**Kick-off: six-axis camera robot arm on a floor pedestal**

A rental firm fits out broadcast and product studios and wants its own camera robots. Crews change weekly, cases get pushed into the pedestal, and a unit that is down loses a booking. Any joint must be exchangeable without dismantling the others. We plan 300 units a year.

**Needs**
- Carry 10 kg, camera and mount included, at a reach of 1300 mm.
- Hold the lens level at any height from 1.0 to 2.0 m.
- Swing the arm at 100 deg/s and turn the camera at 150 deg/s.
- Repeat a move within 0.2 mm at the tool flange.
- If the supply fails at rest, the flange sinks 30 mm at most.
- Turn each wrist 150 deg either way from the working pose with the camera cabled.
- One person changes the camera without tools. A forgotten step must not drop it.
- IP54, for dust, stage haze and spilt drinks.
- Stand within a 1.5 m circle and weigh 140 kg at most with camera. Floors are concrete and may be drilled.

**Must fit**
- The firm's camera: about 6 kg with zoom lens, two 3/8-16 threads 75 mm apart in its base, six cables of 7 mm.
- Tool face to ISO 9409-1-50-4-M6, for other heads.
- The firm's gantries, which also take the arm: four M8 on a 170 mm circle, two 8 mm dowels 120 mm apart on a line 10 mm off centre.
- Our control box: 48 V, 500 W continuous, peaks of 20 A.

**Cost**
Build cost of 15,000 dollars, without camera and control box.

**Means**
We have welding, machining, sheet cutting and electronics assembly in house. Regular suppliers cover foundry work, forging, extrusion, plastics, rubber, springs and finishing.

The designer's answer:

**What 10 kg at 1300 mm asks of each axis**

The payload alone puts 10 × 9.81 × 1.3 = 128 N m on the shoulder. The arm's own links roughly double that: I estimate 252 N m at the shoulder and 112 N m at the elbow. At the wrist, a load centred 0.26 m from the axis takes 10 × 9.81 × 0.26 = 26 N m, or about 30 with the wrist's own weight.

**Arm proportions and column height**

A counterweighted jib would need less torque, but its tail sweeps the studio. I take a serial arm with links of 612 and 572.3 mm and a wrist offset of 115.7 mm, which add up to 1300.

The lens hangs 187 mm under wrist axis 5. With the arm's mounting face at 1200 mm, the shoulder axis is at 1327 mm. A lens at 2.0 m then needs the wrist 860 mm above the shoulder, out of 1184 available. A mounting face at 900 mm would reach 2.0 m only with the arm nearly straight up.

**A drive that repeats a shot**

Planetary gears are cheaper, but 3 arc minutes of backlash is 1.1 mm at 1300 mm. I use strain wave gears of 101:1, each with a crossed roller bearing that carries the link. Driving the joints by belts from the base would save arm weight, but a repair would then open the whole arm. So each joint has its own frameless motor.

Joint torque is motor torque × 101 × 0.75 for gear efficiency:

| Joint | Motor, continuous / peak | Rated / peak used | Gear, repeated peak |
|---|---|---|---|
| Base, shoulder | 3.5 / 4.9 N m | 260 / 370 N m | 433 N m |
| Elbow | 1.6 / 2.25 N m | 120 / 170 N m | 204 N m |
| Wrists | 0.58 / 0.75 N m | 42 / 56 N m | 70 N m |

The motors turn at 2020 rpm for 120 deg/s and 3030 rpm for 180 deg/s. The large encoder disc has 1920 lines, so one line is 2π × 1300 / (1920 × 101) = 0.04 mm at full reach. A magnet ring on the output tells which turn the motor is in.

**Holding still when the supply fails**

A friction brake needs a magnet that lifts its full clamping force. I put a six-armed steel star on the motor's axle, and a spring drops a 5 mm pin between its arms. The solenoid then pulls only 1 N.

With one pin, the star could turn 60 deg before it is caught, which is 0.59 deg at the joint. Over levers of 1.33, 0.72 and 0.15 m the flange would sink about 23 mm before the stars are caught, and the clutches' slip would bring it far over 30. Twelve arms would halve that, but also the time in which a pin can drop between them at full speed. So the large and medium joints have a second pin, 90 deg from the first. One of the two catches the star within 30 deg, 0.30 deg at the joint, and the flange sinks about 12 mm until then.

A rigid stop would load the gear with the motor's inertia, so the star slips between two bronze washers. On the large joint, five wave washers press with 725 N, and 2 faces × 0.2 × 725 N × 17.25 mm = 5.0 N m, or 505 N m at the joint. If friction rises to 0.3, that is 758 N m, and a load that drives the gear backward must also overcome its losses: 758 / 0.75 = 1011 N m, over the gear's emergency limit of 841. An arm of the star then takes 7.5 / 0.033 = 227 N, about 90 MPa at its root, which is little for spring steel. The medium joint's 229 N m can rise to 343 / 0.75 = 457, over its gear's 369. Both clutches need a steadier friction pair or larger gears, and their slip measured at the joint.

The price is more sinking. With the head tilted outward, the shoulder gathers speed under 266 N m over its 0.30 deg, so the clutch slips about 0.30 × 266 / (505 − 266) = 0.33 deg more, 8 mm at the flange. The elbow's clutch adds 5 mm in the same way, and the wrist's 2 mm. With a wave washer less in each, at 404 and 172 N m, shoulder and elbow would slip 13 and 10 mm, and the flange would sink 37 mm in all.

**One joint in three sizes**

Six joints share one layout, two large, one medium and three small, so the firm's technicians learn one repair. Each housing is a T. The gear sits in one end, the motor in the middle, brake and board under a cap, and the next link meets the side port.

Seven T-shaped castings go into each robot, 2100 a year in four shapes. Die casting tools would be spread over only 300 to 900 pieces of each shape, and milling from solid wastes most of the block. The cost aim decides for sand-cast A356, each casting round one core, with milled seats. The barrels' walls are 5.5 mm as cast, and mostly 4 mm where bored. The caps are moulded PP, cheap to replace after a knock.

**Links that come apart from outside**

The arm tubes are 6061, 108 and 86 mm outside. At its 4 mm ends the upper tube's full section sees 370,000 / 32,800 = 11 MPa at peak torque, and even three times that beside a screw hole is little for this alloy. Carbon tubes would be lighter, but the cost aim rules them out.

Couplings are a spigot and a ring of radial countersunk screws, with a dowel at each output flange. On the large joint, 14 M4 share 1011 / (0.066 × 14) = 1094 N each. Rubber bands cover the screws at the tubes. At the turning gaps an acetal ring covers them, and a band seals against it.

**A pedestal that may not be heavy**

I estimate 1500 N m of tipping in a hard brake stop. The feet stand 600 mm from the axis, so the tipping line is 424 mm out. Ballast alone would need 1500 / (9.81 × 0.424) = 361 kg, 2.6 times the limit. So each levelling foot takes two floor anchors. I size them for 3300 N m, which pulls a foot with 3300 / 1.2 = 2.8 kN. Each anchor bears 6 kN.

The column is steel tube, 194 × 6 mm, chosen for stiffness. Taken as a plain tube, 252 N m moves its top by 0.04 mm. Legs are sawn box section and the plates are laser cut, so the weldment needs no special tooling.

**A camera that must not drop**

A clamp that carries the camera by friction fails when someone forgets it. I hang a 60 deg dovetail rail between two fixed jaws. The rail is 58.8 mm wide at the top and the jaws' mouth is 46.5 mm, so it cannot fall through. A sprung pin drops into a notch and stops it sliding out. A hand knob then pushes a catch onto the flank to take out the play.

**Two sets of cables**

Joint supply and bus run inside, through a tube in each joint. Slip rings would wear and cost more. Instead, loose coils wind and unwind at every joint but the elbow, whose leads twist along the forearm. The motor rail has cores of 1.5 mm², fused at 15 A.

Six camera cables of 7 mm cannot pass an 11 mm bore. They run outside through guide tubes, two in each, gripped by rubber at both ends.

**Assembly and repair**

1. Weld, coat, level and anchor the pedestal.
2. Build each joint on the bench: motor, carrier and axle, brake, then gear and output flange from the other end, then the board.
3. Join the links from the foot upward, threading finished leads on the way and fitting the bands at each coupling.
4. Fit the last plugs and the caps, then the camera mount and loom.

To exchange a joint, the technician props the arm beyond it, opens its cap, cuts the lead ties, unplugs it, rolls or folds back the bands, springs off the acetal rings and removes the screws at its two couplings.

**Check against the brief**

- 10 kg at 1300 mm: to be tested by weighing the links. On estimated masses the shoulder needs 252 of 260 N m, the elbow 112 of 120, the wrist about 30 of 42. Shoulder and elbow have little in hand. With the head tilted outward, a full 10 kg stands about 1.44 m from the shoulder and takes 266 and 126 N m, over both ratings but under the peaks. Holding that pose stays open: it needs stronger motors or lighter links.
- Lens from 1.0 to 2.0 m: met; the wrist goes from 140 mm under the shoulder to 860 mm over it, out of 1184.
- Speed: 120 and 180 deg/s by gearing; to be tested under load.
- Repeatability of 0.2 mm: to be tested.
- Sinking under 30 mm: not shown yet. At full load and reach, with the head tilted outward, the stars' free travel gives 12 mm and the slip of the clutches 8, 5 and 2 mm, 27 mm in all. That rests on estimated masses and leaves out the pins' drop time and worn washers. If these bring it over 30 mm, the large and medium joints need a third pin. Whether the pins catch at full speed is to be tested.
- Wrists 150 deg either way: the controller allows 180 deg, which uses an estimated 0.53 m of the loom's 0.65 m of slack; to be tested.
- Camera change without tools: met for a camera that already carries a rail; screwing a rail on takes a hex key. No drop with the knob left open: met. No drop after any forgotten step: missed, since a rail that isn't pushed home leaves the pin out of its notch and can slide back out. The pin must hold the rail from its first grip on; drawing it one-handed has to be tried.
- Joint exchange: met; only the joint's own cap and two couplings are opened.
- IP54: to be tested, once the acetal rings' splits are closed; the large one leaves 2.6 mm open under its band.
- Floor circle: met, 1.31 of 1.5 m.
- Cases pushed into the pedestal: not shown; a loaded case must be run into it and the repeatability measured again.
- Mass: met, 114 of 140 kg, estimated.
- Tool face, camera threads and gantry pattern: met, with M6 on 50 mm, 3/8-16 at 75 mm, and M8 on 170 mm with dowels 120 mm apart, 10 mm off centre.
- 500 W: exceeded in a fast lift. A full-load lift at 100 deg/s takes 252 × 1.75 / 0.75 = 588 W before motor losses, so long lifts live on the box's peak allowance. How long it lasts must be settled, or the supply must grow.
- Cost: not costed; the 15,000 dollars call for a priced parts list before release. Sand castings, aluminium tubes, the shared joint layout and the simple weldment serve it.

Weak spots that stay open:
- The six axes have no hard stops. The controller must keep the upper arm off the cable ring, and the elbow within 160 deg of straight. As crews work beside the arm, these must be safety-rated limits, and the control box must be checked for them.
- The outside loom also limits how far the base can turn; that limit is still to be found.
- Loom plugs go on after threading, so a new camera cable means a new plug.
- Brake washers wear: 0.15 mm costs the large clutch 0.15 / 2 = 7.5 % of its grip. The controller must try each clutch at every start, against each of its pins alone, and refuse to run on a weak one. It must also refuse if a pin doesn't catch, since with one pin stuck the star can turn 60 deg again and the flange sinks over 30 mm.

Not in the model that follows are the camera pin that holds from the first grip on, clutches that stay under their gears' limits, acetal rings without an open split, and the stronger motors or lighter links. Release waits for these, for the priced parts list, for a trial with a camera let go at several depths in the jaws, from the first grip on, and for one with the supply cut at full load and reach, head tilted outward, at rest and at full speed.

design.py (build123d, millimetres) builds the pieces and their assembly, and ends with product, the parts list, where each made piece names the folder of its shop programs. Part 1 of 4:

FILE: design.py
"""Six-axis studio camera robot: a collaborative arm of 10 kg and 1300 mm on a welded column."""
import functools
import math
from dataclasses import dataclass

from build123d import *


# ---------------------------------------------------------------- axes and pose
TOP = 1200  # mounting face above the floor
FOOT_H, UPPER_ARM, FOREARM, TOOL_H = 38, 612, 572.3, 30.5
SHOULDER_LEAN, ELBOW_BEND, PAN = 28, 124, 102
HOLE_WAY = -143  # where the column's cable hole looks
RATIO = 101

# ---------------------------------------------------------------- screws and fits
PITCH = {2: 0.4, 3: 0.5, 4: 0.7, 5: 0.8, 6: 1, 8: 1.25, 9.5: 25.4 / 16, 16: 2}
CLEAR = {3: 3.4, 4: 4.5, 5: 5.5, 6: 6.6, 8: 8.5, 9.5: 10}
HEAD = {3: 5.5, 4: 7, 5: 8.5, 6: 10, 8: 13, 9.5: 14.3}
SUNK_HEAD, SUNK_DEEP = 2.24, 0.2  # ISO 10642 head over d; how far it lies under a round face
SLIP, GLUE, SPIGOT_PLAY, PILOT_PLAY, LASER_PLAY, PRESS = 0.04, 0.06, 0.09, 0.02, 0.2, 0.02  # play and grip on the diameter
STRETCH, LIP_SQUEEZE = 0.022, 0.2  # of a rubber band on its seat; of a seal's lip

# ---------------------------------------------------------------- what the three joint sizes share
CAST_WALL, BORED_WALL, STOCK, CROTCH = 5.5, 4, 2, 8
SPIGOT_LEAD, FLANGE_FILLET = 0.8, 1.2  # a spigot's chamfer clears the fillet at the root of the flange's skirt
SLIDE_T, BAND_T, BAND_W, BAND_PROUD, BAND_GRIP = 1.5, 1.5, 5.5, 0.3, 1
BAND_LIP, BAND_BEAD_W, BAND_BEAD_H = 1, 1.5, 0.8  # the band's bead lies in a groove of the housing, behind a lip
FLANGE_CORD, FLANGE_GROOVE_W, FLANGE_GROOVE_DEEP, BRIM_CORD, BRIM_RECESS = 1, 1.5, 0.75, 1.5, 1.1  # O-rings on both faces of the gear, squeezed by a quarter
BEARING_W, TUBE_BEARING_W, SEAL_W, LIP, CARRIER_LIP, RIB_W, POT_WALL = 7, 4, 4, 1.5, 1.2, 8, 3.8
WASHER_T, PRESSURE_T, KEY_DEEP, STAR_T, STAR_ARMS, WAVES, WAVE_RISE, LOCK_H, LOCK_PITCH = 0.5, 1, 0.75, 2, 6, 3, 0.9, 5, 1
STAR_HUB, STAR_ROOT, STAR_TIP, STAR_OVER = 6, 10, 3, 0.8  # the arms taper, so that their whole length springs when the pin strikes
PRELOAD_H, GUIDE_BUSH_L, GUIDE_BUSH_WALL, MAGNET_H, POST_STUD, SPANNER_D = 0.7, 4, 0.6, 6, 10, 2.5
PRELOAD_T, PRELOAD_WAVES = 0.4, 4  # the front bearing's wave washer
HUB_WALL, COIL_INSET, COIL_ROOM = 2.5, 3, 1.5  # cast wall under the front bearing's seat; end windings from the core's edges, and the milled room beside them
BOARD_T, NOTCH_W, BUSH_WALL, LEAD_SLOT = 1.6, 12, 0.75, 3
# One optical sensor serves all sizes: each disc has as many lines as give this pitch on the circle where it is read
LINE_PITCH, DISC_T, ENCODER_WALL, ENCODER_BRIM, ENCODER_BRIM_T, ENCODER_LEDGE = 0.08, 0.5, 2, 3, 1, 0.8
READ_HEAD, OPTICAL_H, OPTICAL_GAP, MAGNETIC_H, MAGNETIC_GAP = (4.5, 6), 1, 1, 2.7, 0.8
# The large and medium bridges lose their heat, 10 W at most, through gap pads, a block and the carrier into the housing
TRANSISTOR, TRANSISTOR_STEP, TRANSISTOR_APART = (5.9, 5.15, 1), 6.2, 8
HEAT_W, HEAT_L, HEAT_H, HEAT_CHANNEL, HEAT_FLOOR, HEAT_SCREWS, GAP_PAD_T = 20, 22, 15.8, 6.4, 7, [(0, -5), (0, 5)], 1.5
CAP_WALL, CAP_DRAFT, CROWN_SLOPE, BOSS_WALL, BEAD_H, GASKET_T, GASKET_SET = 2.5, 1, 3, 2, 3.2, 2, 1.35
RIM_LIP_W, RIM_LIP_H = 1, 0.8  # locates the gasket
PIN_D, PIN_TIP, PIN_STROKE, PIN_GUIDE, COLLAR_Z, SPRING_Z = 5, 4.8, 2.8, 5, 14.5, 17
CAN_Z, CAN_TOP, CAN_D, PLUNGER_SEAT, PLUNGER_TOP, SOLENOID_FOOT = 14.7, 30.5, 12, 18.5, 28.5, 3.5
SPRING_WIRE, SPRING_D, SPRING_FREE = 0.25, 3.7, 7  # five coils: 0.26 N with the pin down, 0.68 N with it up
SOLENOID_SCREWS = [(6.8, -8), (6.8, 8)]
SOLENOID_AT, BRAKE_SOCKET_AT, MOTOR_SOCKET_AT, RISER_AT, SET_SCREW_AT, MAGNET_SCREW_AT = 116, 163, -115, -165, 163, -145
TWIN_PIN = -90  # from the first brake pin to the second: with an arm every 60 degrees, one of them catches the star within 30
# The leads to the next boards run level over an anchor to their two sockets: from the cable tube, and from the notch
RUN_WAY, LEAD_H, ANCHOR_HOLE, RUN_SOCKETS = {"centre": -38, "port": 135}, 19.5, 3.2, {"power": ("XT30", 8.5), "signal": ("ZE4", 15.5)}
ANCHOR_BARB, ANCHOR_NOSE, ANCHOR_SLIT, ANCHOR_TIE = 0.35, 2, 1.2, 0.6
POWER_D, SIGNAL_D, BEND = 2.2, 1.1, 3.15  # loose, fine-stranded cores of 1.5 and 0.25 mm2, without a jacket; bend radius over d
LEAD_BEND, TOOL_BEND = BEND * POWER_D, 4
COIL_TURNS, TOOL_COIL_TURNS, TOOL_COIL_R, TOOL_COIL_AT = 1.5, 3, (19, 10), 255  # slack that winds and unwinds as a joint turns


@dataclass
class SnapRing:
    """The section of a ring without lugs, DIN 9925 for shafts and DIN 9926 for bores, and its groove."""
    t: float; width: float; deep: float

    def __post_init__(s):
        s.groove = s.t + 0.1
        s.length = s.groove + 3 * s.deep  # with the shoulder behind the groove


LIGHT_RING, HEAVY_RING = SnapRing(1.2, 1.75, 0.3), SnapRing(1.5, 2.3, 0.4)


@dataclass(eq=False)
class Size:
    """One joint size. Z runs along the axis from the output face to the cap, +X out of the side port."""
    name: str
    r: float; neck_r: float; port_z: float; port_x: float  # barrel and side port
    crown_z: float; cap_round: float; slant: float; well_d: float  # cap
    spigot_r: float; spigot_wall: float; spigot_h: float; skirt_h: float; dowel_d: float  # coupling
    ring_m: int; ring_n: int; ring_z: float  # its ring of screws
    gear: int; gear_d: int; pitch_r: float; spline_r: float; race_r: float  # strain wave gear
    web_z: float; spline_z: float; race_z: float; brim_z: float; seat_z: float
    gear_m: int; out_r: float; out_n: int; out_len: int; fix_r: float; fix_n: int; fix_len: int
    hub_d: int; hub_seal_d: int; flange_o_ring: int; brim_o_ring: int  # its seals
    axle_d: int; axle_bore: int; bearing: int; bearing_d: int; seal_d: int; nose_ring: SnapRing  # axle
    tube_d: int; tube_wall: float; tube_end_d: float; tube_bearing: str; tube_bearing_d: float; lines: int  # cable tube and encoder disc
    stator_d: int; stator_bore: int; core_z: float; core_h: int; coil_h: float  # motor
    pocket_z: float; pot_z: float; carrier_z: float
    post_r: float; post_angles: tuple; board_post: int; cap_post: int; brake_r: float; riser_r: float; socket_r: float
    pins: int; wave_n: int; wave_t: float; wave_travel: float; wave_force: int  # the brake's pins and nested wave washers
    preload_free: float  # free height of the front bearing's wave washer
    plug: str; rated: int; peak: int; speed: int; motor_nm: tuple; amps: tuple; lead_d: float; gear_g: tuple; motor_g: int

    def __post_init__(s):
        s.floor_z, s.mouth_z = s.spigot_h + 0.3, s.skirt_h + 0.6
        s.band_z = s.mouth_z + BAND_LIP + BAND_BEAD_W
        s.rebate_r = s.r + BAND_PROUD - BAND_T
        s.skirt_r = s.rebate_r - SLIDE_T
        s.gear_r, s.bored_r = s.gear_d / 2, s.r - BORED_WALL
        s.web_r = s.gear_r - 0.6
        s.web_fillet = round(s.skirt_r - s.web_r - 0.4, 1)
        s.groove_r, s.recess_r = (s.flange_o_ring + FLANGE_GROOVE_W) / 2, s.brim_o_ring / 2 + BRIM_CORD
        s.neck_bore_r = s.spigot_r - s.spigot_wall
        s.dowel_r = s.spigot_r - s.spigot_wall / 2
        s.pilot_r = s.pitch_r + 0.7
        s.nose_d, s.middle_d = s.axle_d - 2, s.axle_d + 3
        s.nose_flats, s.nose_r = s.nose_d - 1, s.nose_d / 2 + 0.005  # k5
        s.cam_z, s.cam_top = s.web_z + 2, s.spline_z + 1
        s.nose_z = s.cam_z - s.nose_ring.length
        s.hub_seal_z, s.tube_seat_z = s.web_z + 1, s.nose_z - 0.5
        s.bearing_z = s.seat_z + 1
        s.preload_z = s.bearing_z - PRELOAD_H
        s.seal_z = s.preload_z - SEAL_W
        s.boss_z, s.boss_top = s.seal_z - LIP, s.bearing_z + BEARING_W
        s.bulkhead_z, s.bulkhead_top = s.seat_z + 2, s.seat_z + 6
        s.coil_room_bore, s.coil_room_d = s.stator_bore + 2 * (COIL_INSET - COIL_ROOM), s.stator_d - 2 * (COIL_INSET - COIL_ROOM)
        s.rear_z = s.carrier_z - CARRIER_LIP - BEARING_W
        s.pilot_z, s.carrier_low = s.pot_z - 1.5, s.rear_z - HEAVY_RING.length
        s.clutch_z = s.carrier_z + 0.5
        s.key_z, s.key_flats = s.clutch_z - 0.3, s.axle_d - 2 * KEY_DEEP
        s.star_z = s.clutch_z + PRESSURE_T + WASHER_T
        s.wave_z = s.star_z + STAR_T + WASHER_T + PRESSURE_T
        s.lock_z = s.wave_z + s.wave_n * s.wave_t + WAVE_RISE
        s.thread_z, s.journal_r = s.lock_z - 1, s.axle_d / 2 + 0.005  # k5
        s.board_z, s.board_r = s.carrier_z + s.board_post, s.r - 5
        s.board_top = s.board_z + BOARD_T
        s.optical_r = s.lines * LINE_PITCH / math.tau
        s.disc_z, s.disc_r = s.board_z - OPTICAL_H - OPTICAL_GAP - DISC_T, math.ceil(s.optical_r + 1)
        s.encoder_z, s.encoder_r, s.encoder_seat_r = s.disc_z - ENCODER_BRIM_T, s.nose_d / 2 + ENCODER_WALL, (s.nose_d - PILOT_PLAY) / 2
        s.thread_top, s.axle_top = s.encoder_z - 0.2, s.board_z + 0.8
        s.tube_bearing_z, s.magnet_z = s.axle_top + ENCODER_LEDGE, s.board_top + MAGNETIC_H + MAGNETIC_GAP
        s.tube_top, s.tube_bore = s.magnet_z + MAGNET_H, s.tube_d - 2 * s.tube_wall
        s.magnetic_r, s.magnet_r = s.encoder_r + 3.75, s.encoder_r + 5
        s.boss_under = s.board_top + s.cap_post
        s.rim_z = s.port_z + s.neck_r + 1.5 - s.r * math.tan(math.radians(s.slant))
        s.drop_x = s.r - 8
        s.fix_deep = s.fix_len - (s.seat_z - s.race_z)
        s.posts = [polar(s.post_r, a) for a in s.post_angles]
        s.ring_angles = spaced(s.ring_n, 0.5)
        s.out_holes = [polar(s.out_r, a) for a in spaced(s.out_n, 0.5)]
        s.fix_holes = [polar(s.fix_r, a) for a in spaced(s.fix_n, 0.5)]
        s.riser, s.lead_hole = polar(s.riser_r, RISER_AT), round(3 * s.lead_d + 0.5)
        s.brake_turns = dict(zip(("brake", "second brake"), (0, TWIN_PIN)[:s.pins]))
        s.solenoids = {name: Rot(0, 0, SOLENOID_AT + turn) * Pos(s.brake_r, 0, s.carrier_z) for name, turn in s.brake_turns.items()}
        s.solenoid_holes = [tuple((spot * Pos(*p)).position)[:2] for spot in s.solenoids.values() for p in SOLENOID_SCREWS]
        s.cooled, s.bridge = s.amps[0] > 10, Rot(0, 0, MOTOR_SOCKET_AT) * Pos(s.socket_r, 0, s.carrier_z)
        s.heat_holes = [tuple((s.bridge * Pos(*p)).position)[:2] for p in HEAT_SCREWS if s.cooled]
        anchor_r = max(s.magnet_r + 3, s.disc_r + 2)
        s.anchors = {run: Pos(x, 0, s.board_top) * Rot(0, 0, RUN_WAY[run]) * Pos(along, 0) for run, x, along in (("centre", 0, anchor_r), ("port", s.drop_x, 12))}
        s.sockets = {f"{run} {lead}": (kind, anchor * Pos(along, 0) * Rot(0, 0, 90)) for run, anchor in s.anchors.items() for lead, (kind, along) in RUN_SOCKETS.items()}
        for name, kind, angle, r in (("motor", s.plug, MOTOR_SOCKET_AT, s.socket_r), *[(name, "PH", BRAKE_SOCKET_AT + turn, s.brake_r + 6) for name, turn in s.brake_turns.items()]):
            s.sockets[name] = kind, Rot(0, 0, angle) * Pos(r, 0, s.board_top) * Rot(0, 0, 90)


def polar(r, angle):
    return r * math.cos(math.radians(angle)), r * math.sin(math.radians(angle))


def spaced(count, start=0.0):
    return [360 * (k + start) / count for k in range(count)]


# A joint gives its motor's torque (continuous, peak) x 101 x 0.75, the gear's efficiency; the high-torque gears bear 433, 204 and 70 N m at every start and stop, and 841, 369 and 143 in an emergency
LARGE = Size("Large", r=75, neck_r=74, port_z=89.3, port_x=86, crown_z=173, cap_round=10, slant=17, well_d=10,
             spigot_r=66, spigot_wall=7, spigot_h=9, skirt_h=10.3, dowel_d=4, ring_m=4, ring_n=14, ring_z=5.2,
             gear=32, gear_d=142, pitch_r=40.5, spline_r=56, race_r=57, web_z=16, spline_z=30, race_z=32, brim_z=54, seat_z=58,
             gear_m=5, out_r=50, out_n=16, out_len=30, fix_r=66, fix_n=12, fix_len=35,
             hub_d=35, hub_seal_d=42, flange_o_ring=83, brim_o_ring=118,
             axle_d=30, axle_bore=22, bearing=6806, bearing_d=42, seal_d=37, nose_ring=HEAVY_RING,
             tube_d=18, tube_wall=1.5, tube_end_d=17, tube_bearing="6703", tube_bearing_d=23, lines=1920,
             stator_d=100, stator_bore=62, core_z=72, core_h=28, coil_h=6, pocket_z=74, pot_z=108, carrier_z=113,
             post_r=65.5, post_angles=(30, 90, 150, 210, 270, 330), board_post=18, cap_post=30, brake_r=33, riser_r=41.5, socket_r=46,
             pins=2, wave_n=5, wave_t=0.5, wave_travel=2, wave_force=145, preload_free=2.5,
             plug="MR60", rated=260, peak=370, speed=120, motor_nm=(3.5, 4.9), amps=(18.5, 26), lead_d=2.8, gear_g=(240, 470, 390, 890, 850), motor_g=1270)
MEDIUM = Size("Medium", r=59, neck_r=57, port_z=69.5, port_x=70, crown_z=136.5, cap_round=8.5, slant=19, well_d=9,
              spigot_r=50, spigot_wall=7, spigot_h=9, skirt_h=10.3, dowel_d=4, ring_m=4, ring_n=10, ring_z=5.2,
              gear=25, gear_d=110, pitch_r=32, spline_r=43, race_r=44, web_z=14.5, spline_z=25.5, race_z=28, brim_z=43, seat_z=46,
              gear_m=4, out_r=37.5, out_n=16, out_len=25, fix_r=51, fix_n=12, fix_len=25,
              hub_d=28, hub_seal_d=35, flange_o_ring=66, brim_o_ring=92,
             axle_d=25, axle_bore=18, bearing=6805, bearing_d=37, seal_d=32, nose_ring=LIGHT_RING,
             tube_d=16, tube_wall=1.5, tube_end_d=15, tube_bearing="6702", tube_bearing_d=21, lines=1380,
              stator_d=82, stator_bore=50, core_z=57.5, core_h=20, coil_h=4.5, pocket_z=60, pot_z=84, carrier_z=89,
              post_r=49.5, post_angles=(45, 135, 225, 315), board_post=18, cap_post=17, brake_r=26, riser_r=33.5, socket_r=38,
              pins=2, wave_n=4, wave_t=0.4, wave_travel=1.6, wave_force=96, preload_free=1.9,
              plug="MR60", rated=120, peak=170, speed=180, motor_nm=(1.6, 2.25), amps=(13, 18), lead_d=2.2, gear_g=(115, 200, 180, 370, 345), motor_g=620)
SMALL = Size("Small", r=45, neck_r=44.3, port_z=61.7, port_x=54, crown_z=114, cap_round=7, slant=21, well_d=7,
             spigot_r=39, spigot_wall=5, spigot_h=7.2, skirt_h=9, dowel_d=2.5, ring_m=3, ring_n=8, ring_z=4.2,
             gear=17, gear_d=80, pitch_r=21.6, spline_r=30, race_r=30.5, web_z=12, spline_z=20.5, race_z=21, brim_z=34, seat_z=37,
             gear_m=3, out_r=27, out_n=16, out_len=20, fix_r=37, fix_n=12, fix_len=22,
             hub_d=22, hub_seal_d=28, flange_o_ring=45, brim_o_ring=64,
             axle_d=20, axle_bore=15, bearing=6804, bearing_d=32, seal_d=26, nose_ring=LIGHT_RING,
             tube_d=14, tube_wall=1.5, tube_end_d=12.7, tube_bearing="R1212", tube_bearing_d=19.05, lines=1200,
             stator_d=60, stator_bore=38, core_z=47.5, core_h=14, coil_h=3.3, pocket_z=50, pot_z=68, carrier_z=73,
             post_r=36, post_angles=(60, 180, 300), board_post=16, cap_post=14, brake_r=22.5, riser_r=27.5, socket_r=26,
             pins=1, wave_n=2, wave_t=0.3, wave_travel=1.3, wave_force=61, preload_free=1.4,
             plug="MR30", rated=42, peak=56, speed=180, motor_nm=(0.58, 0.75), amps=(4.7, 6), lead_d=1.6, gear_g=(55, 65, 50, 170, 110), motor_g=270)
# Board connectors, another for each job, so that no plug fits a wrong socket: length, width, socket height, mated height
PLUGS = {"XT30": (10.2, 5.2, 7, 12.5), "MR30": (12, 5.2, 7, 12.5), "MR60": (21, 8, 9, 16), "ZE4": (9, 5.8, 7, 8.5), "ZE8": (15, 5.8, 7, 8.5), "PH": (5.9, 4.5, 6, 8)}
POLES = {"XT30": (2, 5, 1.8), "MR30": (3, 3.5, 1.8), "MR60": (3, 6.5, 2.8)}  # of the heavy ones: number, pitch and hole

# ---------------------------------------------------------------- links
COUNTER_PORT_Z, COUNTER_POST = 58.3, 40
COUNTER_DROP = MEDIUM.port_z - COUNTER_PORT_Z
COUNTER_LEDGE = MEDIUM.boss_under - COUNTER_DROP - COUNTER_POST
UPPER_D, FORE_D, TUBE_LAP, FLARE_H, TUBE_BAND_W = 108, 86, 30, 24, 11
UPPER_LEN = UPPER_ARM - LARGE.port_x - MEDIUM.port_x - FLARE_H
FORE_LEN = FOREARM - MEDIUM.port_x - SMALL.port_x - FLARE_H
FLARE_R = {LARGE: 73, MEDIUM: UPPER_D / 2}
# A dowel clocks each tube on its flare and six screws back the bond; they lie under the loom's clamp
LAP_Z, LAP_WALL, LAP_M, LAP_SCREWS, LAP_DOWEL_D, LAP_DOWEL_AT, LAP_SUNK = 42, 6, 4, 6, 4, 30, 0.1
# Foot: four M8 on a 170 circle and two dowels of 8
BOLT_R, EAR_R, EAR_H, EAR_BLEND, FOOT_HOLE_R = 85, 10, 11, 10.5, 50
BOLTS = [polar(BOLT_R, a) for a in spaced(4, 0.5)]
FOOT_DOWELS, FOOT_DOWEL_D, FOOT_SLOT = [(10, -60), (10, 60)], 8, 13  # a hole and a slot
INLET_X, INLET_Z, INLET_D, INLET_SCREWS = 72, 21, 16, (-15, 15)
# Tool flange: ISO 9409-1-50-4-M6
ISO_R, ISO_BOSS_D, ISO_BOSS_H, ISO_RECESS_D, ISO_RECESS_H, ISO_PIN_D = 25, 63, 6.5, 31.5, 6.2, 6
ISO_HOLES = [polar(ISO_R, a) for a in spaced(4, 0.5)]
TOOL_R, TOOL_ROOM, TOOL_SOCKET_Z, TOOL_FLAT_X, TOOL_SPACER, TOOL_BOARD_R = 44.7, 16, -9.5, 43, 5, 30
TOOL_THREAD, TOOL_THREAD_L, TOOL_FLAT_H = 12, 7, 16  # the socket's M12 x 1, whose core of 11 passes the plug of its lead, 9.1 across corners
TOOL_POSTS = [polar(ISO_R, a) for a in (90, 180, 270)]
TOOL_BOARD_TOP = TOOL_SPACER + BOARD_T - TOOL_ROOM
TOOL_ANCHOR = Rot(0, 0, TOOL_COIL_AT) * Pos(TOOL_COIL_R[0], -2, TOOL_BOARD_TOP) * Rot(0, 0, -90)  # at the outer end of the slack coil
TOOL_SOCKETS = {"ZE4": TOOL_ANCHOR * Pos(8, 0) * Rot(0, 0, 90), "ZE8": Pos(23, 0, TOOL_BOARD_TOP) * Rot(0, 0, 90)}
TOOL_LEAD_H = PLUGS["ZE4"][3] + TOOL_BEND

# ---------------------------------------------------------------- camera mount; X along the lens, from the face of axis 6
ADAPTER_L, ADAPTER_W, ADAPTER_T, JAW_W, JAW_H, ADAPTER_PILOT = 112, 92, 14, 76, 12, 4
DOVETAIL_W, DOVETAIL_ANGLE, DOVETAIL_PLAY, RAIL_L, RAIL_H, RAIL_X, RAIL_LAND = 60, 60, 0.4, 140, 16, -25, 0.6
RAIL_TOP = -TOOL_H - ADAPTER_T
CAMERA_TOP = RAIL_TOP - RAIL_H
NOSE_L, NOSE_IN, NOSE_CHAMFER, STOP_Y = 14, 7, 2, 16  # the rail's lead-in and its stop screw
CATCH_W, CATCH_T, CATCH_Z, CATCH_PLAY, CATCH_TRAVEL = 24, 8, RAIL_TOP - 5.5, 0.1, 2
CATCH_BACK = JAW_W / 2 - CATCH_TRAVEL
POINT_D, POINT_L, NECK_D, NECK_Z, NECK_W, KEEPER_D = 4.5, 6, 3, 3.2, 2.4, 2  # the thumb screw's necked point, and the pin that keeps it in the catch
BRIDGE_L, BRIDGE_T, BRIDGE_SCREWS, BRIDGE_M, BRIDGE_SCREW_L, THUMB_L = 50, 8, (-19, 19), 4, 14, 18
KNOB_D, KNOB_T, KNOB_HUB = 25, 8, 12  # beyond the camera's side, and short of wrist 1's barrel
SAFETY_Z, SAFETY_D, SAFETY_TIP, SAFETY_STROKE, SAFETY_THREAD = RAIL_TOP - JAW_H / 2, 5, 22.5, 6, 8
NOTCH_Y, NOTCH_L, NOTCH_R, NOTCH_DEEP = 21.5, 8, 3.5, 9.5
CAMERA_SCREWS, CAMERA_THREAD, RAIL_GRIP, RAIL_SINK_D = (-65, 10), 11, 6.5, 16  # 3/8-16 camera threads
CAMERA_FRONT, CAMERA_REAR, CAMERA_W, CAMERA_H, LENS_Z = 30, -146, 120, 126, -125
MOUNT_X, HOOD_X, HOOD_L, HOOD_W, HOOD_H = 55, 254, 36, 132, 106
CAMERA_PLUGS = [(y, z) for z in (-80, -112, -144) for y in (-44, -24)]
LENS_PLUG_X, LENS_PLUG_Y, LENS_PLUG_END = 112, -44, 75

# ---------------------------------------------------------------- loom guides
CLAMP_W, CLAMP_T, LUG_L, LUG_T, CLAMP_GAP, GUIDE_D, GUIDE_WALL, GUIDE_SEAT = 22, 3, 19, 3.5, 4, 20, 1, 18
CLAMP_DRAFT, EYE_WALL = 0.6, 2.4  # draft and even walls for the mould
GUIDES = {UPPER_D: (-33, 0, 33), FORE_D: (-36, 0, 36)}
CLAMPS = {UPPER_D: (128, 515), FORE_D: (112, 494)}  # from the link's first axis
LOOM_D, CLAMP_SPACER, TIE_W, TIE_T = 7, 3, 16, 2.5
GROMMET_COLLAR, GROMMET_L, GROMMET_GRIP = 1.5, 12, 0.4

# ---------------------------------------------------------------- pedestal; +X through the cable hole
COLUMN_D, COLUMN_WALL, HOLE_D, HOLE_DOWN, TRIM_T, TRIM_W = 194, 6, 80, 78, 1.5, 4
PLATE_D, PLATE_T = 225, 12
RING_D, RING_RIM, RING_HUB, RING_SPOKE, RING_T, RING_DOWN = 300, 13, 15, 24, 8, 242
BASE_D, BASE_T, BASE_HOLE, GUSSET_H, GUSSET_W, GUSSET_T = 400, 15, 120, 200, 90, 8
LEG_W, LEG_H, LEG_WALL, LEG_R, LEG_FROM, LEG_TO, LEG_Z = 100, 80, 4, 8, 70, 650, 60
PAD_D, PAD_T, PAD_AT, PAD_HOLE = 60, 20, 600, 20
# Two floor anchors a foot: 3300 N m about the base axis shears a foot with 1.4 kN, and as much across it pulls one with 2.8 kN at most
SOLE_D, SOLE_L, SOLE_T, ANCHORS, FLOOR_ANCHOR_D, FLOOR_ANCHOR_L = 80, 170, 8, (-65, 65), 10, 80
BASE_Z = LEG_Z + LEG_H
COLUMN_Z = BASE_Z + BASE_T
COLUMN_LEN = TOP - PLATE_T - COLUMN_Z
FOOT_TURN = -45  # the arm's inlet from the cable hole

UP = (Align.CENTER, Align.CENTER, Align.MIN)
DOWN = (Align.CENTER, Align.CENTER, Align.MAX)
CUT = Mode.SUBTRACT


# ================================================================ shared features
class Round(float):
    """A square corner's radius, in place of its chamfer."""


def broken(corners):
    """An outline whose corners (r, z, c) are cut back by c."""
    out = []
    for before, corner, after in zip(corners[-1:] + corners[:-1], corners, corners[1:] + corners[:1]):
        if len(corner) == 2:
            out.append(corner)
            continue
        for other in (before, after):
            part = corner[2] / math.dist(corner[:2], other[:2])
            out.append(tuple(c + (o - c) * part for c, o in zip(corner[:2], other)))
    return out


def section(corners):
    """A half section about Z, to revolve."""
    rounds = [c for c in corners if isinstance(c[-1], Round)]
    with BuildSketch(Plane.XZ) as sketch:
        with BuildLine():
            Polyline(broken([c[:2] if c in rounds else c for c in corners]), close=True)
        make_face()
        for r, z, radius in rounds:
            fillet(sketch.vertices().sort_by_distance((r, z))[0], radius)
    return sketch.sketch


def rounded(corners, radius, sharp):
    """A half section with its corners rounded, but for those on the axis and the sharp ones."""
    with BuildSketch(Plane.XZ) as sketch:
        Polygon(*corners, align=None)
        fillet([v for v in sketch.vertices() if v.X > 0 and all(math.dist((v.X, v.Y), p) > 0.01 for p in sharp)], radius)
    return sketch.sketch


def turned(corners):
    with BuildPart() as part:
        revolve(section(corners), Axis.Z)
    return part.part


def ring_outline(bore, outside, z0, z1):
    return [(bore / 2, z0), (outside / 2, z0), (outside / 2, z1), (bore / 2, z1)]


def ring(bore, outside, z0, z1):
    return turned(ring_outline(bore, outside, z0, z1))


def tap_depths(m, screwed):
    """Thread and core hole for a screw that goes in so far."""
    thread = math.ceil(2 * (screwed + 1.5 * PITCH[m])) / 2
    return thread, thread + math.ceil(4 * PITCH[m]) / 2


def point(d):
    return d / 2 / math.tan(math.radians(59))


@functools.cache
def tapped(m, screwed):
    """A blind tapped hole, down from the origin."""
    (thread, deep), core = tap_depths(m, screwed), m - PITCH[m]
    return turned([(0, 1), (m / 2, 1), (m / 2, -thread), (core / 2, -thread), (core / 2, -deep), (0, -deep - point(core))])


@functools.cache
def reamed(d, deep):
    """A blind reamed hole, down from the origin."""
    core = d - 0.2
    return turned([(0, 1), (d / 2, 1), (d / 2, -deep), (core / 2, -deep), (core / 2, -deep - 0.5), (0, -deep - 0.5 - point(core))])


def sink_d(m):
    return SUNK_HEAD * m + 2 * SUNK_DEEP


@functools.cache
def countersunk(m):
    """A countersunk hole through a thin wall, down from the origin."""
    r, top = CLEAR[m] / 2, sink_d(m) / 2
    return turned([(0, 1), (top + 1, 1), (r, r - top), (r, -8), (0, -8)])


def radial(s, r):
    """The places of a coupling's screws on a face of radius r, Z outward."""
    return [Rot(0, 0, a) * Pos(r, 0, s.ring_z) * Rot(0, 90, 0) for a in s.ring_angles]


def spigot_outline(s):
    """From the bore over the tip to the shoulder."""
    return [(s.neck_bore_r, s.spigot_h), (s.spigot_r - SPIGOT_PLAY / 2, s.spigot_h, SPIGOT_LEAD), (s.spigot_r - SPIGOT_PLAY / 2, 0)]


@functools.cache
def spigot_holes(s):
    """The tapped holes and the dowel hole of a spigot that stands on the origin."""
    with BuildPart() as part:
        with Locations(*radial(s, s.spigot_r + 1)):
            Cylinder(s.ring_m / 2, s.spigot_wall + 3, align=DOWN)
        with Locations((s.dowel_r, 0, s.spigot_h)):
            add(reamed(s.dowel_d + 0.05, 5))
    return part.part


def port(s, port_z=None):
    """The shoulder of the side port, Z outward."""
    return Plane((s.port_x, 0, port_z or s.port_z), x_dir=(0, 0, 1), z_dir=(1, 0, 0)).location


def rim(s, lift=0.0):
    """The slanted face between housing and cap."""
    return Plane(Pos(0, 0, s.rim_z) * Rot(0, -s.slant, 0)).offset(lift)


# ================================================================ housings
@functools.cache
def tee(s, drop=0.0):
    """Barrel and neck with their blended crotch, before the ends are cut."""
    with BuildPart() as part:
        with Locations((0, 0, s.port_z - drop)):
            Cylinder(s.r, 2 * s.r + 80, rotation=(0, 0, 180))
        with BuildSketch(Plane.YZ):
            with Locations((0, s.port_z - drop)):
                Circle(s.neck_r)
        extrude(amount=s.port_x + 30)
        fillet([e for e in part.edges() if e.geom_type not in (GeomType.LINE, GeomType.CIRCLE)], CROTCH)
    return part.part


def pockets(s):
    """The cored pockets between the motor pot's ribs."""
    with BuildPart() as part:
        with BuildSketch(Plane.XY.offset(s.pocket_z)) as sketch:
            Circle(s.r - CAST_WALL)
            Circle(s.stator_d / 2 + POT_WALL, mode=CUT)
            add(rib_sketch(s, s.stator_d / 2 - 5, s.r + 5, 0), mode=CUT)
            fillet(sketch.vertices(), 2.4)
        extrude(amount=s.pot_z + STOCK + 1 - s.pocket_z)
        fillet(part.edges().group_by(Axis.Z)[0], 2)
    return part.part


def rib_sketch(s, inner, outer, z, width=RIB_W):
    with BuildSketch(Plane.XY.offset(z)) as sketch:
        for angle in s.post_angles:
            with Locations(polar((inner + outer) / 2, angle)):
                SlotOverall(outer - inner, width, rotation=angle)
    return sketch.sketch


@functools.cache
def housing_room(s):
    """The cored inside with its prints: gear chamber, bulkhead, motor pot on ribs, and neck."""
    wall_r, pot_r, top = s.r - CAST_WALL, s.coil_room_d / 2 - STOCK, s.pot_z + STOCK
    hub_r, web = s.bearing_d / 2 + HUB_WALL, s.bulkhead_z
    with BuildPart() as part:
        with BuildSketch(Plane.YZ):
            with Locations((0, s.port_z)):
                Circle(s.neck_bore_r)
        extrude(amount=s.port_x + 50)
        Cylinder(s.r - 2, s.pocket_z + 3, align=UP, mode=CUT)
        Cylinder(s.stator_d / 2 + POT_WALL + 0.5, top, align=UP, mode=CUT)
        extrude(rib_sketch(s, pot_r, s.r + 1, top, RIB_W + 1), amount=s.pocket_z - top, mode=CUT)
        add(pockets(s))
        with Locations((0, 0, top)):
            Cylinder(wall_r - 0.3, s.crown_z + 40 - top, align=UP)
        corners = [(0, -40), (s.gear_r - STOCK, -40), (s.gear_r - STOCK, s.seat_z - STOCK), (s.race_r, s.seat_z - STOCK), (s.race_r - 1, web), (hub_r, web), (hub_r, s.boss_z),
                   (s.axle_d / 2 - 1, s.boss_z), (s.axle_d / 2 - 1, s.boss_top), (pot_r, s.boss_top), (pot_r, top + 1), (0, top + 1)]
        revolve(rounded(corners, 2, [corners[k] for k in (1, 3, 6, 7, 8, 10)]), Axis.Z)
    return part.part


def port_cut(s):
    """What is cut from the neck to leave shoulder and spigot."""
    return turned([(0, s.spigot_h), *spigot_outline(s)[1:], (s.r + 20, 0), (s.r + 20, 60), (0, 60)])


def gasket_seat(s):
    """What is cut from the rim round its lip."""
    with BuildPart() as part:
        with BuildSketch(rim(s)):
            add(oval(s.r + 15, s.slant))
            add(oval(s.bored_r + RIM_LIP_W, s.slant), mode=CUT)
        extrude(amount=2 * RIM_LIP_H)
    return part.part


@functools.cache
def housing(s):
    bead_r, bead_z = s.rebate_r - BAND_BEAD_H, s.band_z - BAND_BEAD_W
    with BuildPart() as part:
        add(tee(s))
        split(bisect_by=rim(s, RIM_LIP_H), keep=Keep.BOTTOM)
        add(gasket_seat(s), mode=CUT)
        add(housing_room(s), mode=CUT)
        # Output end: groove and lip for the band, and the gear's seat with the recess for its O-ring
        revolve(section([(0, -60), (s.r + 40, -60), (s.r + 40, s.band_z), (bead_r, s.band_z), (bead_r, bead_z), (s.rebate_r, bead_z), (s.rebate_r, s.mouth_z),
                         (s.gear_r, s.mouth_z, s.web_fillet / 2), (s.gear_r, s.seat_z), (s.recess_r, s.seat_z), (s.recess_r, s.seat_z + BRIM_RECESS),
                         (s.race_r - 3, s.seat_z + BRIM_RECESS), (s.race_r - 3, s.boss_z - 1), (0, s.boss_z - 1)]), Axis.Z, mode=CUT)
        # Cap end, in line: seats of seal, bearing and stator, and the carrier's ledge
        revolve(section([(0, s.boss_z - 1), (s.axle_d / 2 + 1, s.boss_z - 1), (s.axle_d / 2 + 1, s.seal_z), (s.seal_d / 2, s.seal_z), (s.seal_d / 2, s.preload_z),
                         (s.bearing_d / 2, s.preload_z), (s.bearing_d / 2, s.boss_top - 0.4), (s.bearing_d / 2 + 1.4, s.boss_top + 1), (s.bearing_d / 2 + 1.4, s.core_z),
                         (s.stator_d / 2, s.core_z), (s.stator_d / 2, s.pot_z, 0.4), (s.bored_r, s.pot_z), (s.bored_r, s.crown_z), (0, s.crown_z)]), Axis.Z, mode=CUT)
        add(ring(s.coil_room_bore, s.coil_room_d, s.bulkhead_top, s.core_z), mode=CUT)  # milled, so that no cast face comes near the end windings
        with Locations(port(s)):
            add(port_cut(s), mode=CUT)
            add(spigot_holes(s), mode=CUT)
        with Locations(*[Pos(x, y, s.seat_z) * Rot(180, 0, 0) for x, y in s.fix_holes]):
            add(tapped(s.gear_m, s.fix_deep), mode=CUT)
        with Locations(*[(x, y, s.pot_z) for x, y in s.posts]):
            add(tapped(3, 6), mode=CUT)
    return part.part


@functools.cache
def counter_room():
    """The elbow counterpiece's cored inside with its prints, and lugs for the cap's posts."""
    s, wall_r = MEDIUM, MEDIUM.r - CAST_WALL
    with BuildPart() as part:
        revolve(section([(0, -50), (s.neck_bore_r, -50), (s.neck_bore_r, 5), (wall_r, 12), (wall_r, s.crown_z + 30), (0, s.crown_z + 30)]), Axis.Z)
        with BuildSketch(Plane.YZ):
            with Locations((0, COUNTER_PORT_Z)):
                Circle(s.neck_bore_r - 1)
        extrude(amount=s.port_x + 50)
        extrude(rib_sketch(s, s.post_r - RIB_W / 2 - 0.5, s.r + 10, COUNTER_LEDGE + STOCK), amount=-18, mode=CUT)
    return part.part


COUNTER_SPIGOT = Rot(180, 0, 0)


@functools.cache
def make_elbow_counterpiece():
    s = MEDIUM
    with BuildPart() as part:
        add(tee(s, COUNTER_DROP))
        split(bisect_by=Plane(Pos(0, 0, -COUNTER_DROP) * rim(s, RIM_LIP_H).location), keep=Keep.BOTTOM)
        with Locations((0, 0, -COUNTER_DROP)):
            add(gasket_seat(s), mode=CUT)
        add(counter_room(), mode=CUT)
        with Locations((0, 0, COUNTER_LEDGE)):
            Cylinder(s.bored_r, s.crown_z, align=UP, mode=CUT)
        with Locations(COUNTER_SPIGOT, port(s, COUNTER_PORT_Z)):
            add(port_cut(s), mode=CUT)
            add(spigot_holes(s), mode=CUT)
        with Locations(*[(x, y, COUNTER_LEDGE) for x, y in s.posts]):
            add(tapped(3, 6), mode=CUT)
    return part.part


# ================================================================ caps, gaskets, bands
@functools.cache
def cap_body(s, wall=0.0):
    """The cap's outside, or with a wall the room in it, reaching on below the rim."""
    low, high, r = s.pot_z - 10, s.crown_z + 10, s.r - 0.3 - wall
    with BuildPart() as part:
        revolve(section([(0, low), (r, low), (r - (high - low) * math.tan(math.radians(CAP_DRAFT)), high), (0, high)]), Axis.Z)
        split(bisect_by=Plane(Pos(0, 0, s.crown_z - wall) * Rot(0, -CROWN_SLOPE, 0)), keep=Keep.BOTTOM)
        fillet(part.faces().sort_by(Axis.Z)[-1].edges(), s.cap_round - wall)
    return part.part


@functools.cache
def cap_outside(s):
    """Crown and skirt with the bead round the rim."""
    with BuildPart() as part:
        with Locations((0, 0, s.pot_z - 10)):
            Cylinder(s.r + 0.3, s.crown_z, align=UP)
        split(bisect_by=rim(s, GASKET_SET + BEAD_H - 1), keep=Keep.BOTTOM)
        add(cap_body(s))
        split(bisect_by=rim(s, GASKET_SET), keep=Keep.TOP)
    return part.part


@functools.cache
def cap_room(s):
    with BuildPart() as part:
        add(cap_body(s, CAP_WALL))
        with BuildSketch(Plane.XY.offset(s.boss_under)):
            for angle in s.post_angles:
                with Locations(polar(s.post_r + 6, angle)):
                    SlotCenterToCenter(12, s.well_d + 2 * BOSS_WALL, rotation=angle)
        extrude(amount=20, taper=-1.5, mode=CUT)
    return part.part


@functools.cache
def cap_wells(s):
    """The wells of the screws' heads, with their holes."""
    floor = s.boss_under + CAP_WALL
    with BuildPart() as part:
        with Locations(*s.posts):
            add(turned([(0, s.boss_under), (CLEAR[3] / 2, s.boss_under), (CLEAR[3] / 2, floor), (s.well_d / 2, floor), (s.well_d / 2 + 0.5, floor + 16), (0, floor + 16)]))
    return part.part


@functools.cache
def cap(s):
    with BuildPart() as part:
        add(cap_outside(s))
        add(cap_room(s), mode=CUT)
        add(cap_wells(s), mode=CUT)
    return part.part


def oval(across, slant):
    """Four arcs that follow a round barrel's slanted cut."""
    a, b = across / math.cos(math.radians(slant)), across
    small = (a * a + b * b - (a - b) * math.hypot(a, b)) / (2 * a)
    large = (a * a + b * b + (a - b) * math.hypot(a, b)) / (2 * b)
    x, y = polar(small, math.degrees(math.atan2(large - b, a - small)))
    x += a - small
    with BuildSketch() as sketch:
        with BuildLine():
            for side in (1, -1):
                ThreePointArc((side * x, -y), (side * a, 0), (side * x, y))
                ThreePointArc((x, side * y), (0, side * b), (-x, side * y))
        make_face()
    return sketch.sketch


def gasket(s):
    """Self-adhesive on its underside, and laid round the rim's lip."""
    with BuildPart() as part:
        extrude(oval(s.r - 0.1, s.slant) - oval(s.bored_r + RIM_LIP_W + 0.1, s.slant), amount=GASKET_T, dir=(0, 0, 1))
    return part.part


SLIDE_GAP = 2  # degrees left open in a slide ring


def slide_ring(s):
    with BuildPart() as part:
        revolve(section(ring_outline(2 * s.skirt_r, 2 * s.rebate_r, 0.3, s.skirt_h)), Axis.Z, 360 - SLIDE_GAP)
    return part.part


def joint_band_outline(s):
    """Its bead keeps it on the housing both ways. The bore is drawn as moulded and the outside as stretched on."""
    inside, outside, low = round(s.rebate_r - min(0.02 * s.rebate_r, BAND_GRIP), 1), s.r + BAND_PROUD, s.band_z - BAND_W
    bead_r, bead_z = inside - BAND_BEAD_H, s.band_z - BAND_BEAD_W
    return [(inside, low), (outside, low, 0.4), (outside, s.band_z, 0.4), (bead_r, s.band_z), (bead_r, bead_z), (inside, bead_z)]


def tube_band_outline(s):
    """The bore is drawn as moulded and the outside as stretched on."""
    inside, outside = round(FLARE_R.get(s, FORE_D / 2) * (1 - STRETCH), 1), s.r + 0.8
    return [(inside, 0), (outside, 0, 0.5), (outside, TUBE_BAND_W, 1.2), (inside, TUBE_BAND_W)]


# ================================================================ made pieces of a joint
def output_flange_outline(s):
    """The neck between skirt and web carries the arm, so both its corners are filleted."""
    hub_r, hub_z, nose_r = min(s.hub_seal_d / 2 + 2, s.pitch_r - 6.4), s.hub_seal_z + SEAL_W, s.hub_d / 2 + 0.5
    bore_r, pilot_r = s.tube_end_d / 2, s.pilot_r - SLIP / 2
    return [(bore_r, s.floor_z, 0.4), (s.spigot_r, s.floor_z, Round(FLANGE_FILLET)), (s.spigot_r, 0, 0.4), (s.skirt_r, 0, 0.3), (s.skirt_r, s.skirt_h), (s.web_r, s.skirt_h, Round(s.web_fillet)),
            (s.web_r, s.web_z, 0.3), (pilot_r, s.web_z), (pilot_r, s.web_z + 1.5, 0.4), (hub_r, s.web_z + 1.5), (hub_r, hub_z, 0.3),
            (s.hub_seal_d / 2, hub_z, 0.4), (s.hub_seal_d / 2, s.hub_seal_z), (nose_r, s.hub_seal_z), (nose_r, s.tube_seat_z), (bore_r, s.tube_seat_z, 0.2)]


@functools.cache
def output_flange(s):
    with BuildPart() as part:
        revolve(section(output_flange_outline(s)), Axis.Z)
        add(ring(2 * s.groove_r - FLANGE_GROOVE_W, 2 * s.groove_r + FLANGE_GROOVE_W, s.web_z - FLANGE_GROOVE_DEEP, s.web_z), mode=CUT)
        with Locations(*s.out_holes):
            Cylinder(CLEAR[s.gear_m] / 2, 2 * s.spline_z, mode=CUT)
        with Locations((s.dowel_r, 0)):
            Cylinder(s.dowel_d / 2, 2 * s.spline_z, mode=CUT)
        with Locations(*radial(s, s.skirt_r)):
            add(countersunk(s.ring_m), mode=CUT)
    return part.part


def cable_tube_outline(s):
    """Bonded into the flange up to a shoulder; its top runs in a bearing in the encoder hub, just under the magnet ring."""
    bore_r, r, root_r, top_r, neck_z = s.tube_bore / 2, s.tube_d / 2, (s.tube_end_d - SLIP) / 2, (s.tube_end_d - PILOT_PLAY) / 2, s.tube_bearing_z - 0.3
    return [(bore_r, s.floor_z), (root_r, s.floor_z, 0.3), (root_r, s.tube_seat_z), (r, s.tube_seat_z), (r, neck_z), (top_r, neck_z), (top_r, s.tube_top, 0.3), (bore_r, s.tube_top)]

def axle_outline(s):
    low, top, bore_r, collar_z = s.nose_z, s.axle_top, s.axle_bore / 2, s.core_z - 1.5
    r, middle_r, collar_r = s.journal_r, (s.middle_d - GLUE) / 2, s.middle_d / 2 + 1.5
    return [(bore_r, low), (s.nose_r, low, 0.3), (s.nose_r, s.cam_top), (r, s.cam_top, 0.4), (r, s.boss_top), (middle_r, s.boss_top), (middle_r, collar_z),
            (collar_r, collar_z), (collar_r, s.core_z), (middle_r, s.core_z), (middle_r, s.rear_z, 0.3), (r, s.rear_z),
            (r, s.thread_top, 0.5), (s.encoder_seat_r, s.thread_top), (s.encoder_seat_r, top, 0.3), (bore_r, top)]


@functools.cache
def axle(s):
    with BuildPart() as part:
        revolve(section(axle_outline(s)), Axis.Z)
        with Locations(*[(0, side * ((s.nose_flats - SLIP) / 2 + 2), s.cam_top) for side in (1, -1)]):
            Box(s.nose_d, 4, s.cam_top, align=DOWN, mode=CUT)  # flats that drive the wave generator
        with Locations(*[(0, side * ((s.key_flats - LASER_PLAY) / 2 + 2), s.key_z) for side in (1, -1)]):
            Box(s.axle_d, 4, s.axle_top - s.key_z, align=UP, mode=CUT)  # flats that drive the clutch's pressure plates
        add(ring(s.nose_d - 2 * s.nose_ring.deep, s.axle_d, s.cam_z - s.nose_ring.groove, s.cam_z), mode=CUT)
    return part.part


def carrier_outline(s):
    """The rear bearing is the fixed one, between the lip and a snap ring: it takes the wave generator's thrust both ways."""
    lip_r, seat_r, boss_r, pilot_r = s.seal_d / 2 + 0.2, (s.bearing_d - PRESS / 2) / 2, s.bearing_d / 2 + 2.3, (s.stator_d - PILOT_PLAY) / 2
    return [(lip_r, s.carrier_z - CARRIER_LIP), (seat_r, s.carrier_z - CARRIER_LIP), (seat_r, s.carrier_low, 0.4), (boss_r, s.carrier_low, 0.3), (boss_r, s.pilot_z), (pilot_r, s.pilot_z, 0.4),
            (pilot_r, s.pot_z), (s.board_r, s.pot_z), (s.board_r, s.carrier_z, 0.4), (lip_r, s.carrier_z)]


def notch(s):
    """The way of the supply and bus cables past carrier and board."""
    with BuildSketch() as sketch:
        with Locations((s.drop_x + 6.5, 0)):
            RectangleRounded(20, NOTCH_W, 3.5)
    return sketch.sketch


def keyhole(s, d):
    """The way of the phase leads, open to the rim, so that they lie in with their plug on."""
    with BuildSketch() as sketch:
        with Locations(Pos(*s.riser) * Rot(0, 0, RISER_AT)):
            Circle(d / 2)
            Rectangle(s.r, LEAD_SLOT, align=(Align.MIN, Align.CENTER))
    return sketch.sketch


@functools.cache
def carrier(s):
    with BuildPart() as part:
        revolve(section(carrier_outline(s)), Axis.Z)
        add(ring(s.axle_d, s.bearing_d + 2 * HEAVY_RING.deep, s.rear_z - HEAVY_RING.groove, s.rear_z), mode=CUT)
        for holes, d in ((s.posts, CLEAR[3]), (s.solenoid_holes + s.heat_holes, 3)):
            with Locations(*holes):
                Cylinder(d / 2, s.board_z, align=UP, mode=CUT)
        extrude(notch(s), amount=s.board_z, mode=CUT)
        extrude(keyhole(s, s.lead_hole + 2 * BUSH_WALL), amount=s.board_z, mode=CUT)
    return part.part


def spacer_outline(s):
    """Its foot stands on the rear bearing's inner ring alone."""
    bore_r, foot_r, r, low = s.axle_d / 2 + 0.05, s.axle_d / 2 + 1.8, s.axle_d / 2 + 2.7, s.rear_z + BEARING_W
    return [(bore_r, low), (foot_r, low), (foot_r, low + 0.4), (r, low + 0.4), (r, s.clutch_z), (bore_r, s.clutch_z)]


def pressure_plate(s):
    """Keyed on the axle's flats, so that only the friction washers slip: nothing rubs on spacer, springs or lock ring."""
    with BuildPart() as part:
        Cylinder(s.axle_d / 2 + 5, PRESSURE_T, align=UP)
        with BuildSketch():
            Circle((s.axle_d + LASER_PLAY) / 2)
            Rectangle(2 * s.axle_d, s.key_flats, mode=Mode.INTERSECT)
        extrude(amount=PRESSURE_T, mode=CUT)
    return part.part


def star_sketch(s):
    hub_r, tip_r = s.axle_d / 2 + STAR_HUB, s.brake_r + STAR_OVER
    root_x = math.sqrt(hub_r ** 2 - (STAR_ROOT / 2) ** 2) - 0.5
    with BuildSketch() as sketch:
        Circle(hub_r)
        with PolarLocations(0, STAR_ARMS, SOLENOID_AT + 180 / STAR_ARMS / s.pins):  # drawn with a gap under each pin
            Polygon((root_x, -STAR_ROOT / 2), (tip_r, -STAR_TIP / 2), (tip_r, STAR_TIP / 2), (root_x, STAR_ROOT / 2), align=None)
        fillet([v for v in sketch.vertices() if math.hypot(v.X, v.Y) > tip_r], 1)
        fillet([v for v in sketch.vertices() if math.hypot(v.X, v.Y) < hub_r + 0.1], 3)
        Circle(s.axle_d / 2 + 0.25, mode=CUT)
    return sketch.sketch


def brake_star(s):
    with BuildPart() as part:
        extrude(star_sketch(s), amount=STAR_T)
    return part.part


def lock_ring_outline(s):
    bore_r, r, top = s.axle_d / 2, s.axle_d / 2 + 5, s.lock_z + LOCK_H
    return [(bore_r, s.lock_z, 0.3), (r, s.lock_z, 0.3), (r, top, 0.3), (bore_r, top)]


def set_screw_place(s, r, turn=0):
    return Rot(0, 0, SET_SCREW_AT + turn) * Pos(r, 0, s.lock_z + LOCK_H / 2) * Rot(0, 90, 0)


def spanner_places(s):
    return [set_screw_place(s, s.axle_d / 2 + 5, turn) for turn in (120, 240)]


def lock_ring(s):
    """A round nut that sets the brake's spring: holes for a hook spanner, and a set screw that locks it."""
    with BuildPart() as part:
        revolve(section(lock_ring_outline(s)), Axis.Z)
        with Locations(set_screw_place(s, s.axle_d / 2 + 2)):
            Cylinder(1.5, 8, mode=CUT)
        with Locations(*spanner_places(s)):
            add(turned([(0, 1), (SPANNER_D / 2, 1), (SPANNER_D / 2, -2.5), (0, -2.5 - point(SPANNER_D))]), mode=CUT)
    return part.part


def encoder_hub_outline(s):
    bore_r, r, top = s.nose_d / 2, s.encoder_r - PILOT_PLAY / 2, s.tube_bearing_z + TUBE_BEARING_W
    seat_r, ledge_r, brim_r = (s.tube_bearing_d - PRESS / 2) / 2, s.tube_bearing_d / 2 - 1.2, s.encoder_r + ENCODER_BRIM
    return [(bore_r, s.encoder_z, 0.3), (brim_r, s.encoder_z), (brim_r, s.disc_z), (r, s.disc_z), (r, top, 0.3), (seat_r, top, 0.3), (seat_r, s.tube_bearing_z),
            (ledge_r, s.tube_bearing_z), (ledge_r, s.axle_top), (bore_r, s.axle_top)]


def encoder_screw_place(s):
    return Rot(0, 0, SET_SCREW_AT) * Pos(s.encoder_seat_r + ENCODER_WALL, 0, s.axle_top - 1.5) * Rot(0, 90, 0)


def encoder_hub(s):
    """Centred on a ground seat and stopped on the axle's end, clear of the lock ring: setting the brake moves neither the disc nor its gap."""
    with BuildPart() as part:
        revolve(section(encoder_hub_outline(s)), Axis.Z)
        with Locations(encoder_screw_place(s)):
            Cylinder(1, 3 * ENCODER_WALL, mode=CUT)
    return part.part


def make_heat_block():
    """A rib under each row of transistors; the channel between them clears the motor socket's pins."""
    with BuildPart() as part:
        Box(HEAT_W, HEAT_L, HEAT_H, align=UP)
        with Locations((0, 0, HEAT_FLOOR)):
            Box(HEAT_CHANNEL, HEAT_L, HEAT_H, align=UP, mode=CUT)
        with Locations(*HEAT_SCREWS):
            Cylinder(CLEAR[3] / 2, HEAT_H, align=UP, mode=CUT)
    return part.part


def board_sketch(s):
    with BuildSketch() as sketch:
        Circle(s.board_r)
        add(notch(s), mode=CUT)
        Circle(s.encoder_r + 0.5, mode=CUT)
        with Locations(*[polar(s.brake_r, SOLENOID_AT + turn) for turn in s.brake_turns.values()]):
            Circle(CAN_D / 2 + 0.7, mode=CUT)
        add(keyhole(s, s.lead_hole), mode=CUT)
    return sketch.sketch


def poles(kind, place):
    """Where the poles of a heavy socket stand."""
    count, pitch, _ = POLES[kind]
    return [place * Pos((k - (count - 1) / 2) * pitch, 0) for k in range(count)]


def drive_board(s):
    with BuildPart() as part:
        extrude(board_sketch(s), amount=BOARD_T)
        with Locations(*s.posts):
            Cylinder(1.6, 4 * BOARD_T, mode=CUT)
        with Locations(*[anchor * Pos(0, 0, -s.board_top) for anchor in s.anchors.values()]):
            Cylinder(ANCHOR_HOLE / 2, 4 * BOARD_T, mode=CUT)
        for kind, place in s.sockets.values():
            if kind in POLES:
                with Locations(*poles(kind, place * Pos(0, 0, -s.board_top))):
                    Cylinder(POLES[kind][2] / 2, 4 * BOARD_T, mode=CUT)
    return part.part


# ================================================================ bought pieces of a joint
def drilled(corners, holes, d):
    with BuildPart() as part:
        revolve(section(corners), Axis.Z)
        with Locations(*holes):
            Cylinder(d / 2, 200, mode=CUT)
    return part.part


def raceway(s, play):
    middle = (s.race_z + s.brim_z) / 2
    return [(s.race_r + play, middle - 2), (s.race_r + play + 1.5, middle), (s.race_r + play, middle + 2)]


def flexspline(s):
    cup, brim_r = s.pitch_r, s.race_r + 0.5
    return drilled([(cup - 0.6, s.web_z + 2), (cup + 0.3, s.web_z + 2), (cup + 0.3, s.spline_z), (cup, s.spline_z + 2), (cup, s.seat_z - 2.4), (cup + 1.5, s.seat_z - 0.9),
                    (brim_r, s.seat_z - 0.9), (brim_r, s.brim_z), (s.gear_r - SLIP / 2, s.brim_z), (s.gear_r - SLIP / 2, s.seat_z, 0.4), (brim_r, s.seat_z),
                    (brim_r, s.seat_z - 0.3), (cup + 1.2, s.seat_z - 0.3), (cup - 0.6, s.seat_z - 2.1)], s.fix_holes, CLEAR[s.gear_m])


def circular_spline(s):
    return drilled([(s.pilot_r, s.web_z), (s.spline_r, s.web_z, 0.4), (s.spline_r, s.spline_z), (s.pitch_r + 0.4, s.spline_z), (s.pitch_r + 0.4, s.web_z + 2),
                    (s.pilot_r, s.web_z + 2)], s.out_holes, CLEAR[s.gear_m])


def inner_race(s):
    return drilled([(s.pitch_r + 1.2, s.spline_z), (s.race_r, s.spline_z), *raceway(s, 0), (s.race_r, s.brim_z - 0.5), (s.pitch_r + 1.2, s.brim_z - 0.5)], s.out_holes, s.gear_m)


def outer_race(s):
    r = s.gear_r - 0.2
    return drilled([(s.race_r + 0.04, s.race_z), (r, s.race_z, 0.4), (r, s.brim_z), (s.race_r + 0.04, s.brim_z), *raceway(s, 0.04)[::-1]], s.fix_holes, CLEAR[s.gear_m])


def wave_generator(s):
    """The cam with its thin ball bearing and its sealed hub."""
    r, low, hub_r, web = s.pitch_r - 0.65, s.web_z + 2.3, s.hub_d / 2, s.hub_seal_z + SEAL_W + 0.8
    with BuildPart() as part:
        revolve(section([(0, s.cam_z), (hub_r, s.cam_z, 0.4), (hub_r, web), (r - 5.3, web), (r - 5.3, low), (r - 4.5, low), (r - 4.5, low + 1), (r - 1.5, low + 1), (r - 1.5, low),
                         (r, low), (r, s.cam_top), (r - 1.5, s.cam_top), (r - 1.5, s.cam_top - 1), (r - 4.5, s.cam_top - 1), (r - 4.5, s.cam_top), (0, s.cam_top)]), Axis.Z)
        with BuildSketch():
            Circle(s.nose_d / 2)
            Rectangle(s.nose_d + 1, s.nose_flats, mode=Mode.INTERSECT)
        extrude(amount=s.seat_z, mode=CUT)
    return part.part


def stator(s):
    """The laminated core with its 18 coils, and the potted outlet of its leads."""
    inner, outer = s.stator_bore / 2 + COIL_INSET, s.stator_d / 2 - COIL_INSET
    with BuildPart() as part:
        with BuildSketch(Plane.XY.offset(s.core_z - s.coil_h)):
            with PolarLocations(0, 18, RISER_AT):
                Polygon(polar(inner, -8.5), polar(outer, -8.5), polar(outer, 8.5), polar(inner, 8.5), align=None)
        extrude(amount=s.core_h + 2 * s.coil_h)
        add(ring(s.stator_bore, s.stator_d - GLUE, s.core_z, s.core_z + s.core_h))
        with Locations((*s.riser, s.core_z + s.core_h)):
            Cylinder(1.5 * s.lead_d, s.coil_h, align=UP)
    return part.part


def rotor(s):
    """The yoke with its 16 magnets."""
    r = s.stator_bore / 2 - 0.5
    with BuildPart() as part:
        with BuildSketch(Plane.XY.offset(s.core_z)):
            Circle(r)
            with PolarLocations(r, 16):
                Rectangle(4, 1, mode=CUT)
            Circle(s.middle_d / 2, mode=CUT)
        extrude(amount=s.core_h)
    return part.part


def o_ring(bore, cord):
    with BuildPart() as part:
        Torus((bore + cord) / 2, cord / 2)
    return part.part


def lip_seal(shaft, outside):
    bore_r, r = shaft / 2, outside / 2 + 2 * PRESS
    return turned([(bore_r + 0.8, 0), (r, 0), (r, SEAL_W), (r - 1, SEAL_W), (r - 1, 1.2), (bore_r + 1.3, 1.2), (bore_r + 1, 3), (bore_r, 3), (bore_r - LIP_SQUEEZE, 2.4)])
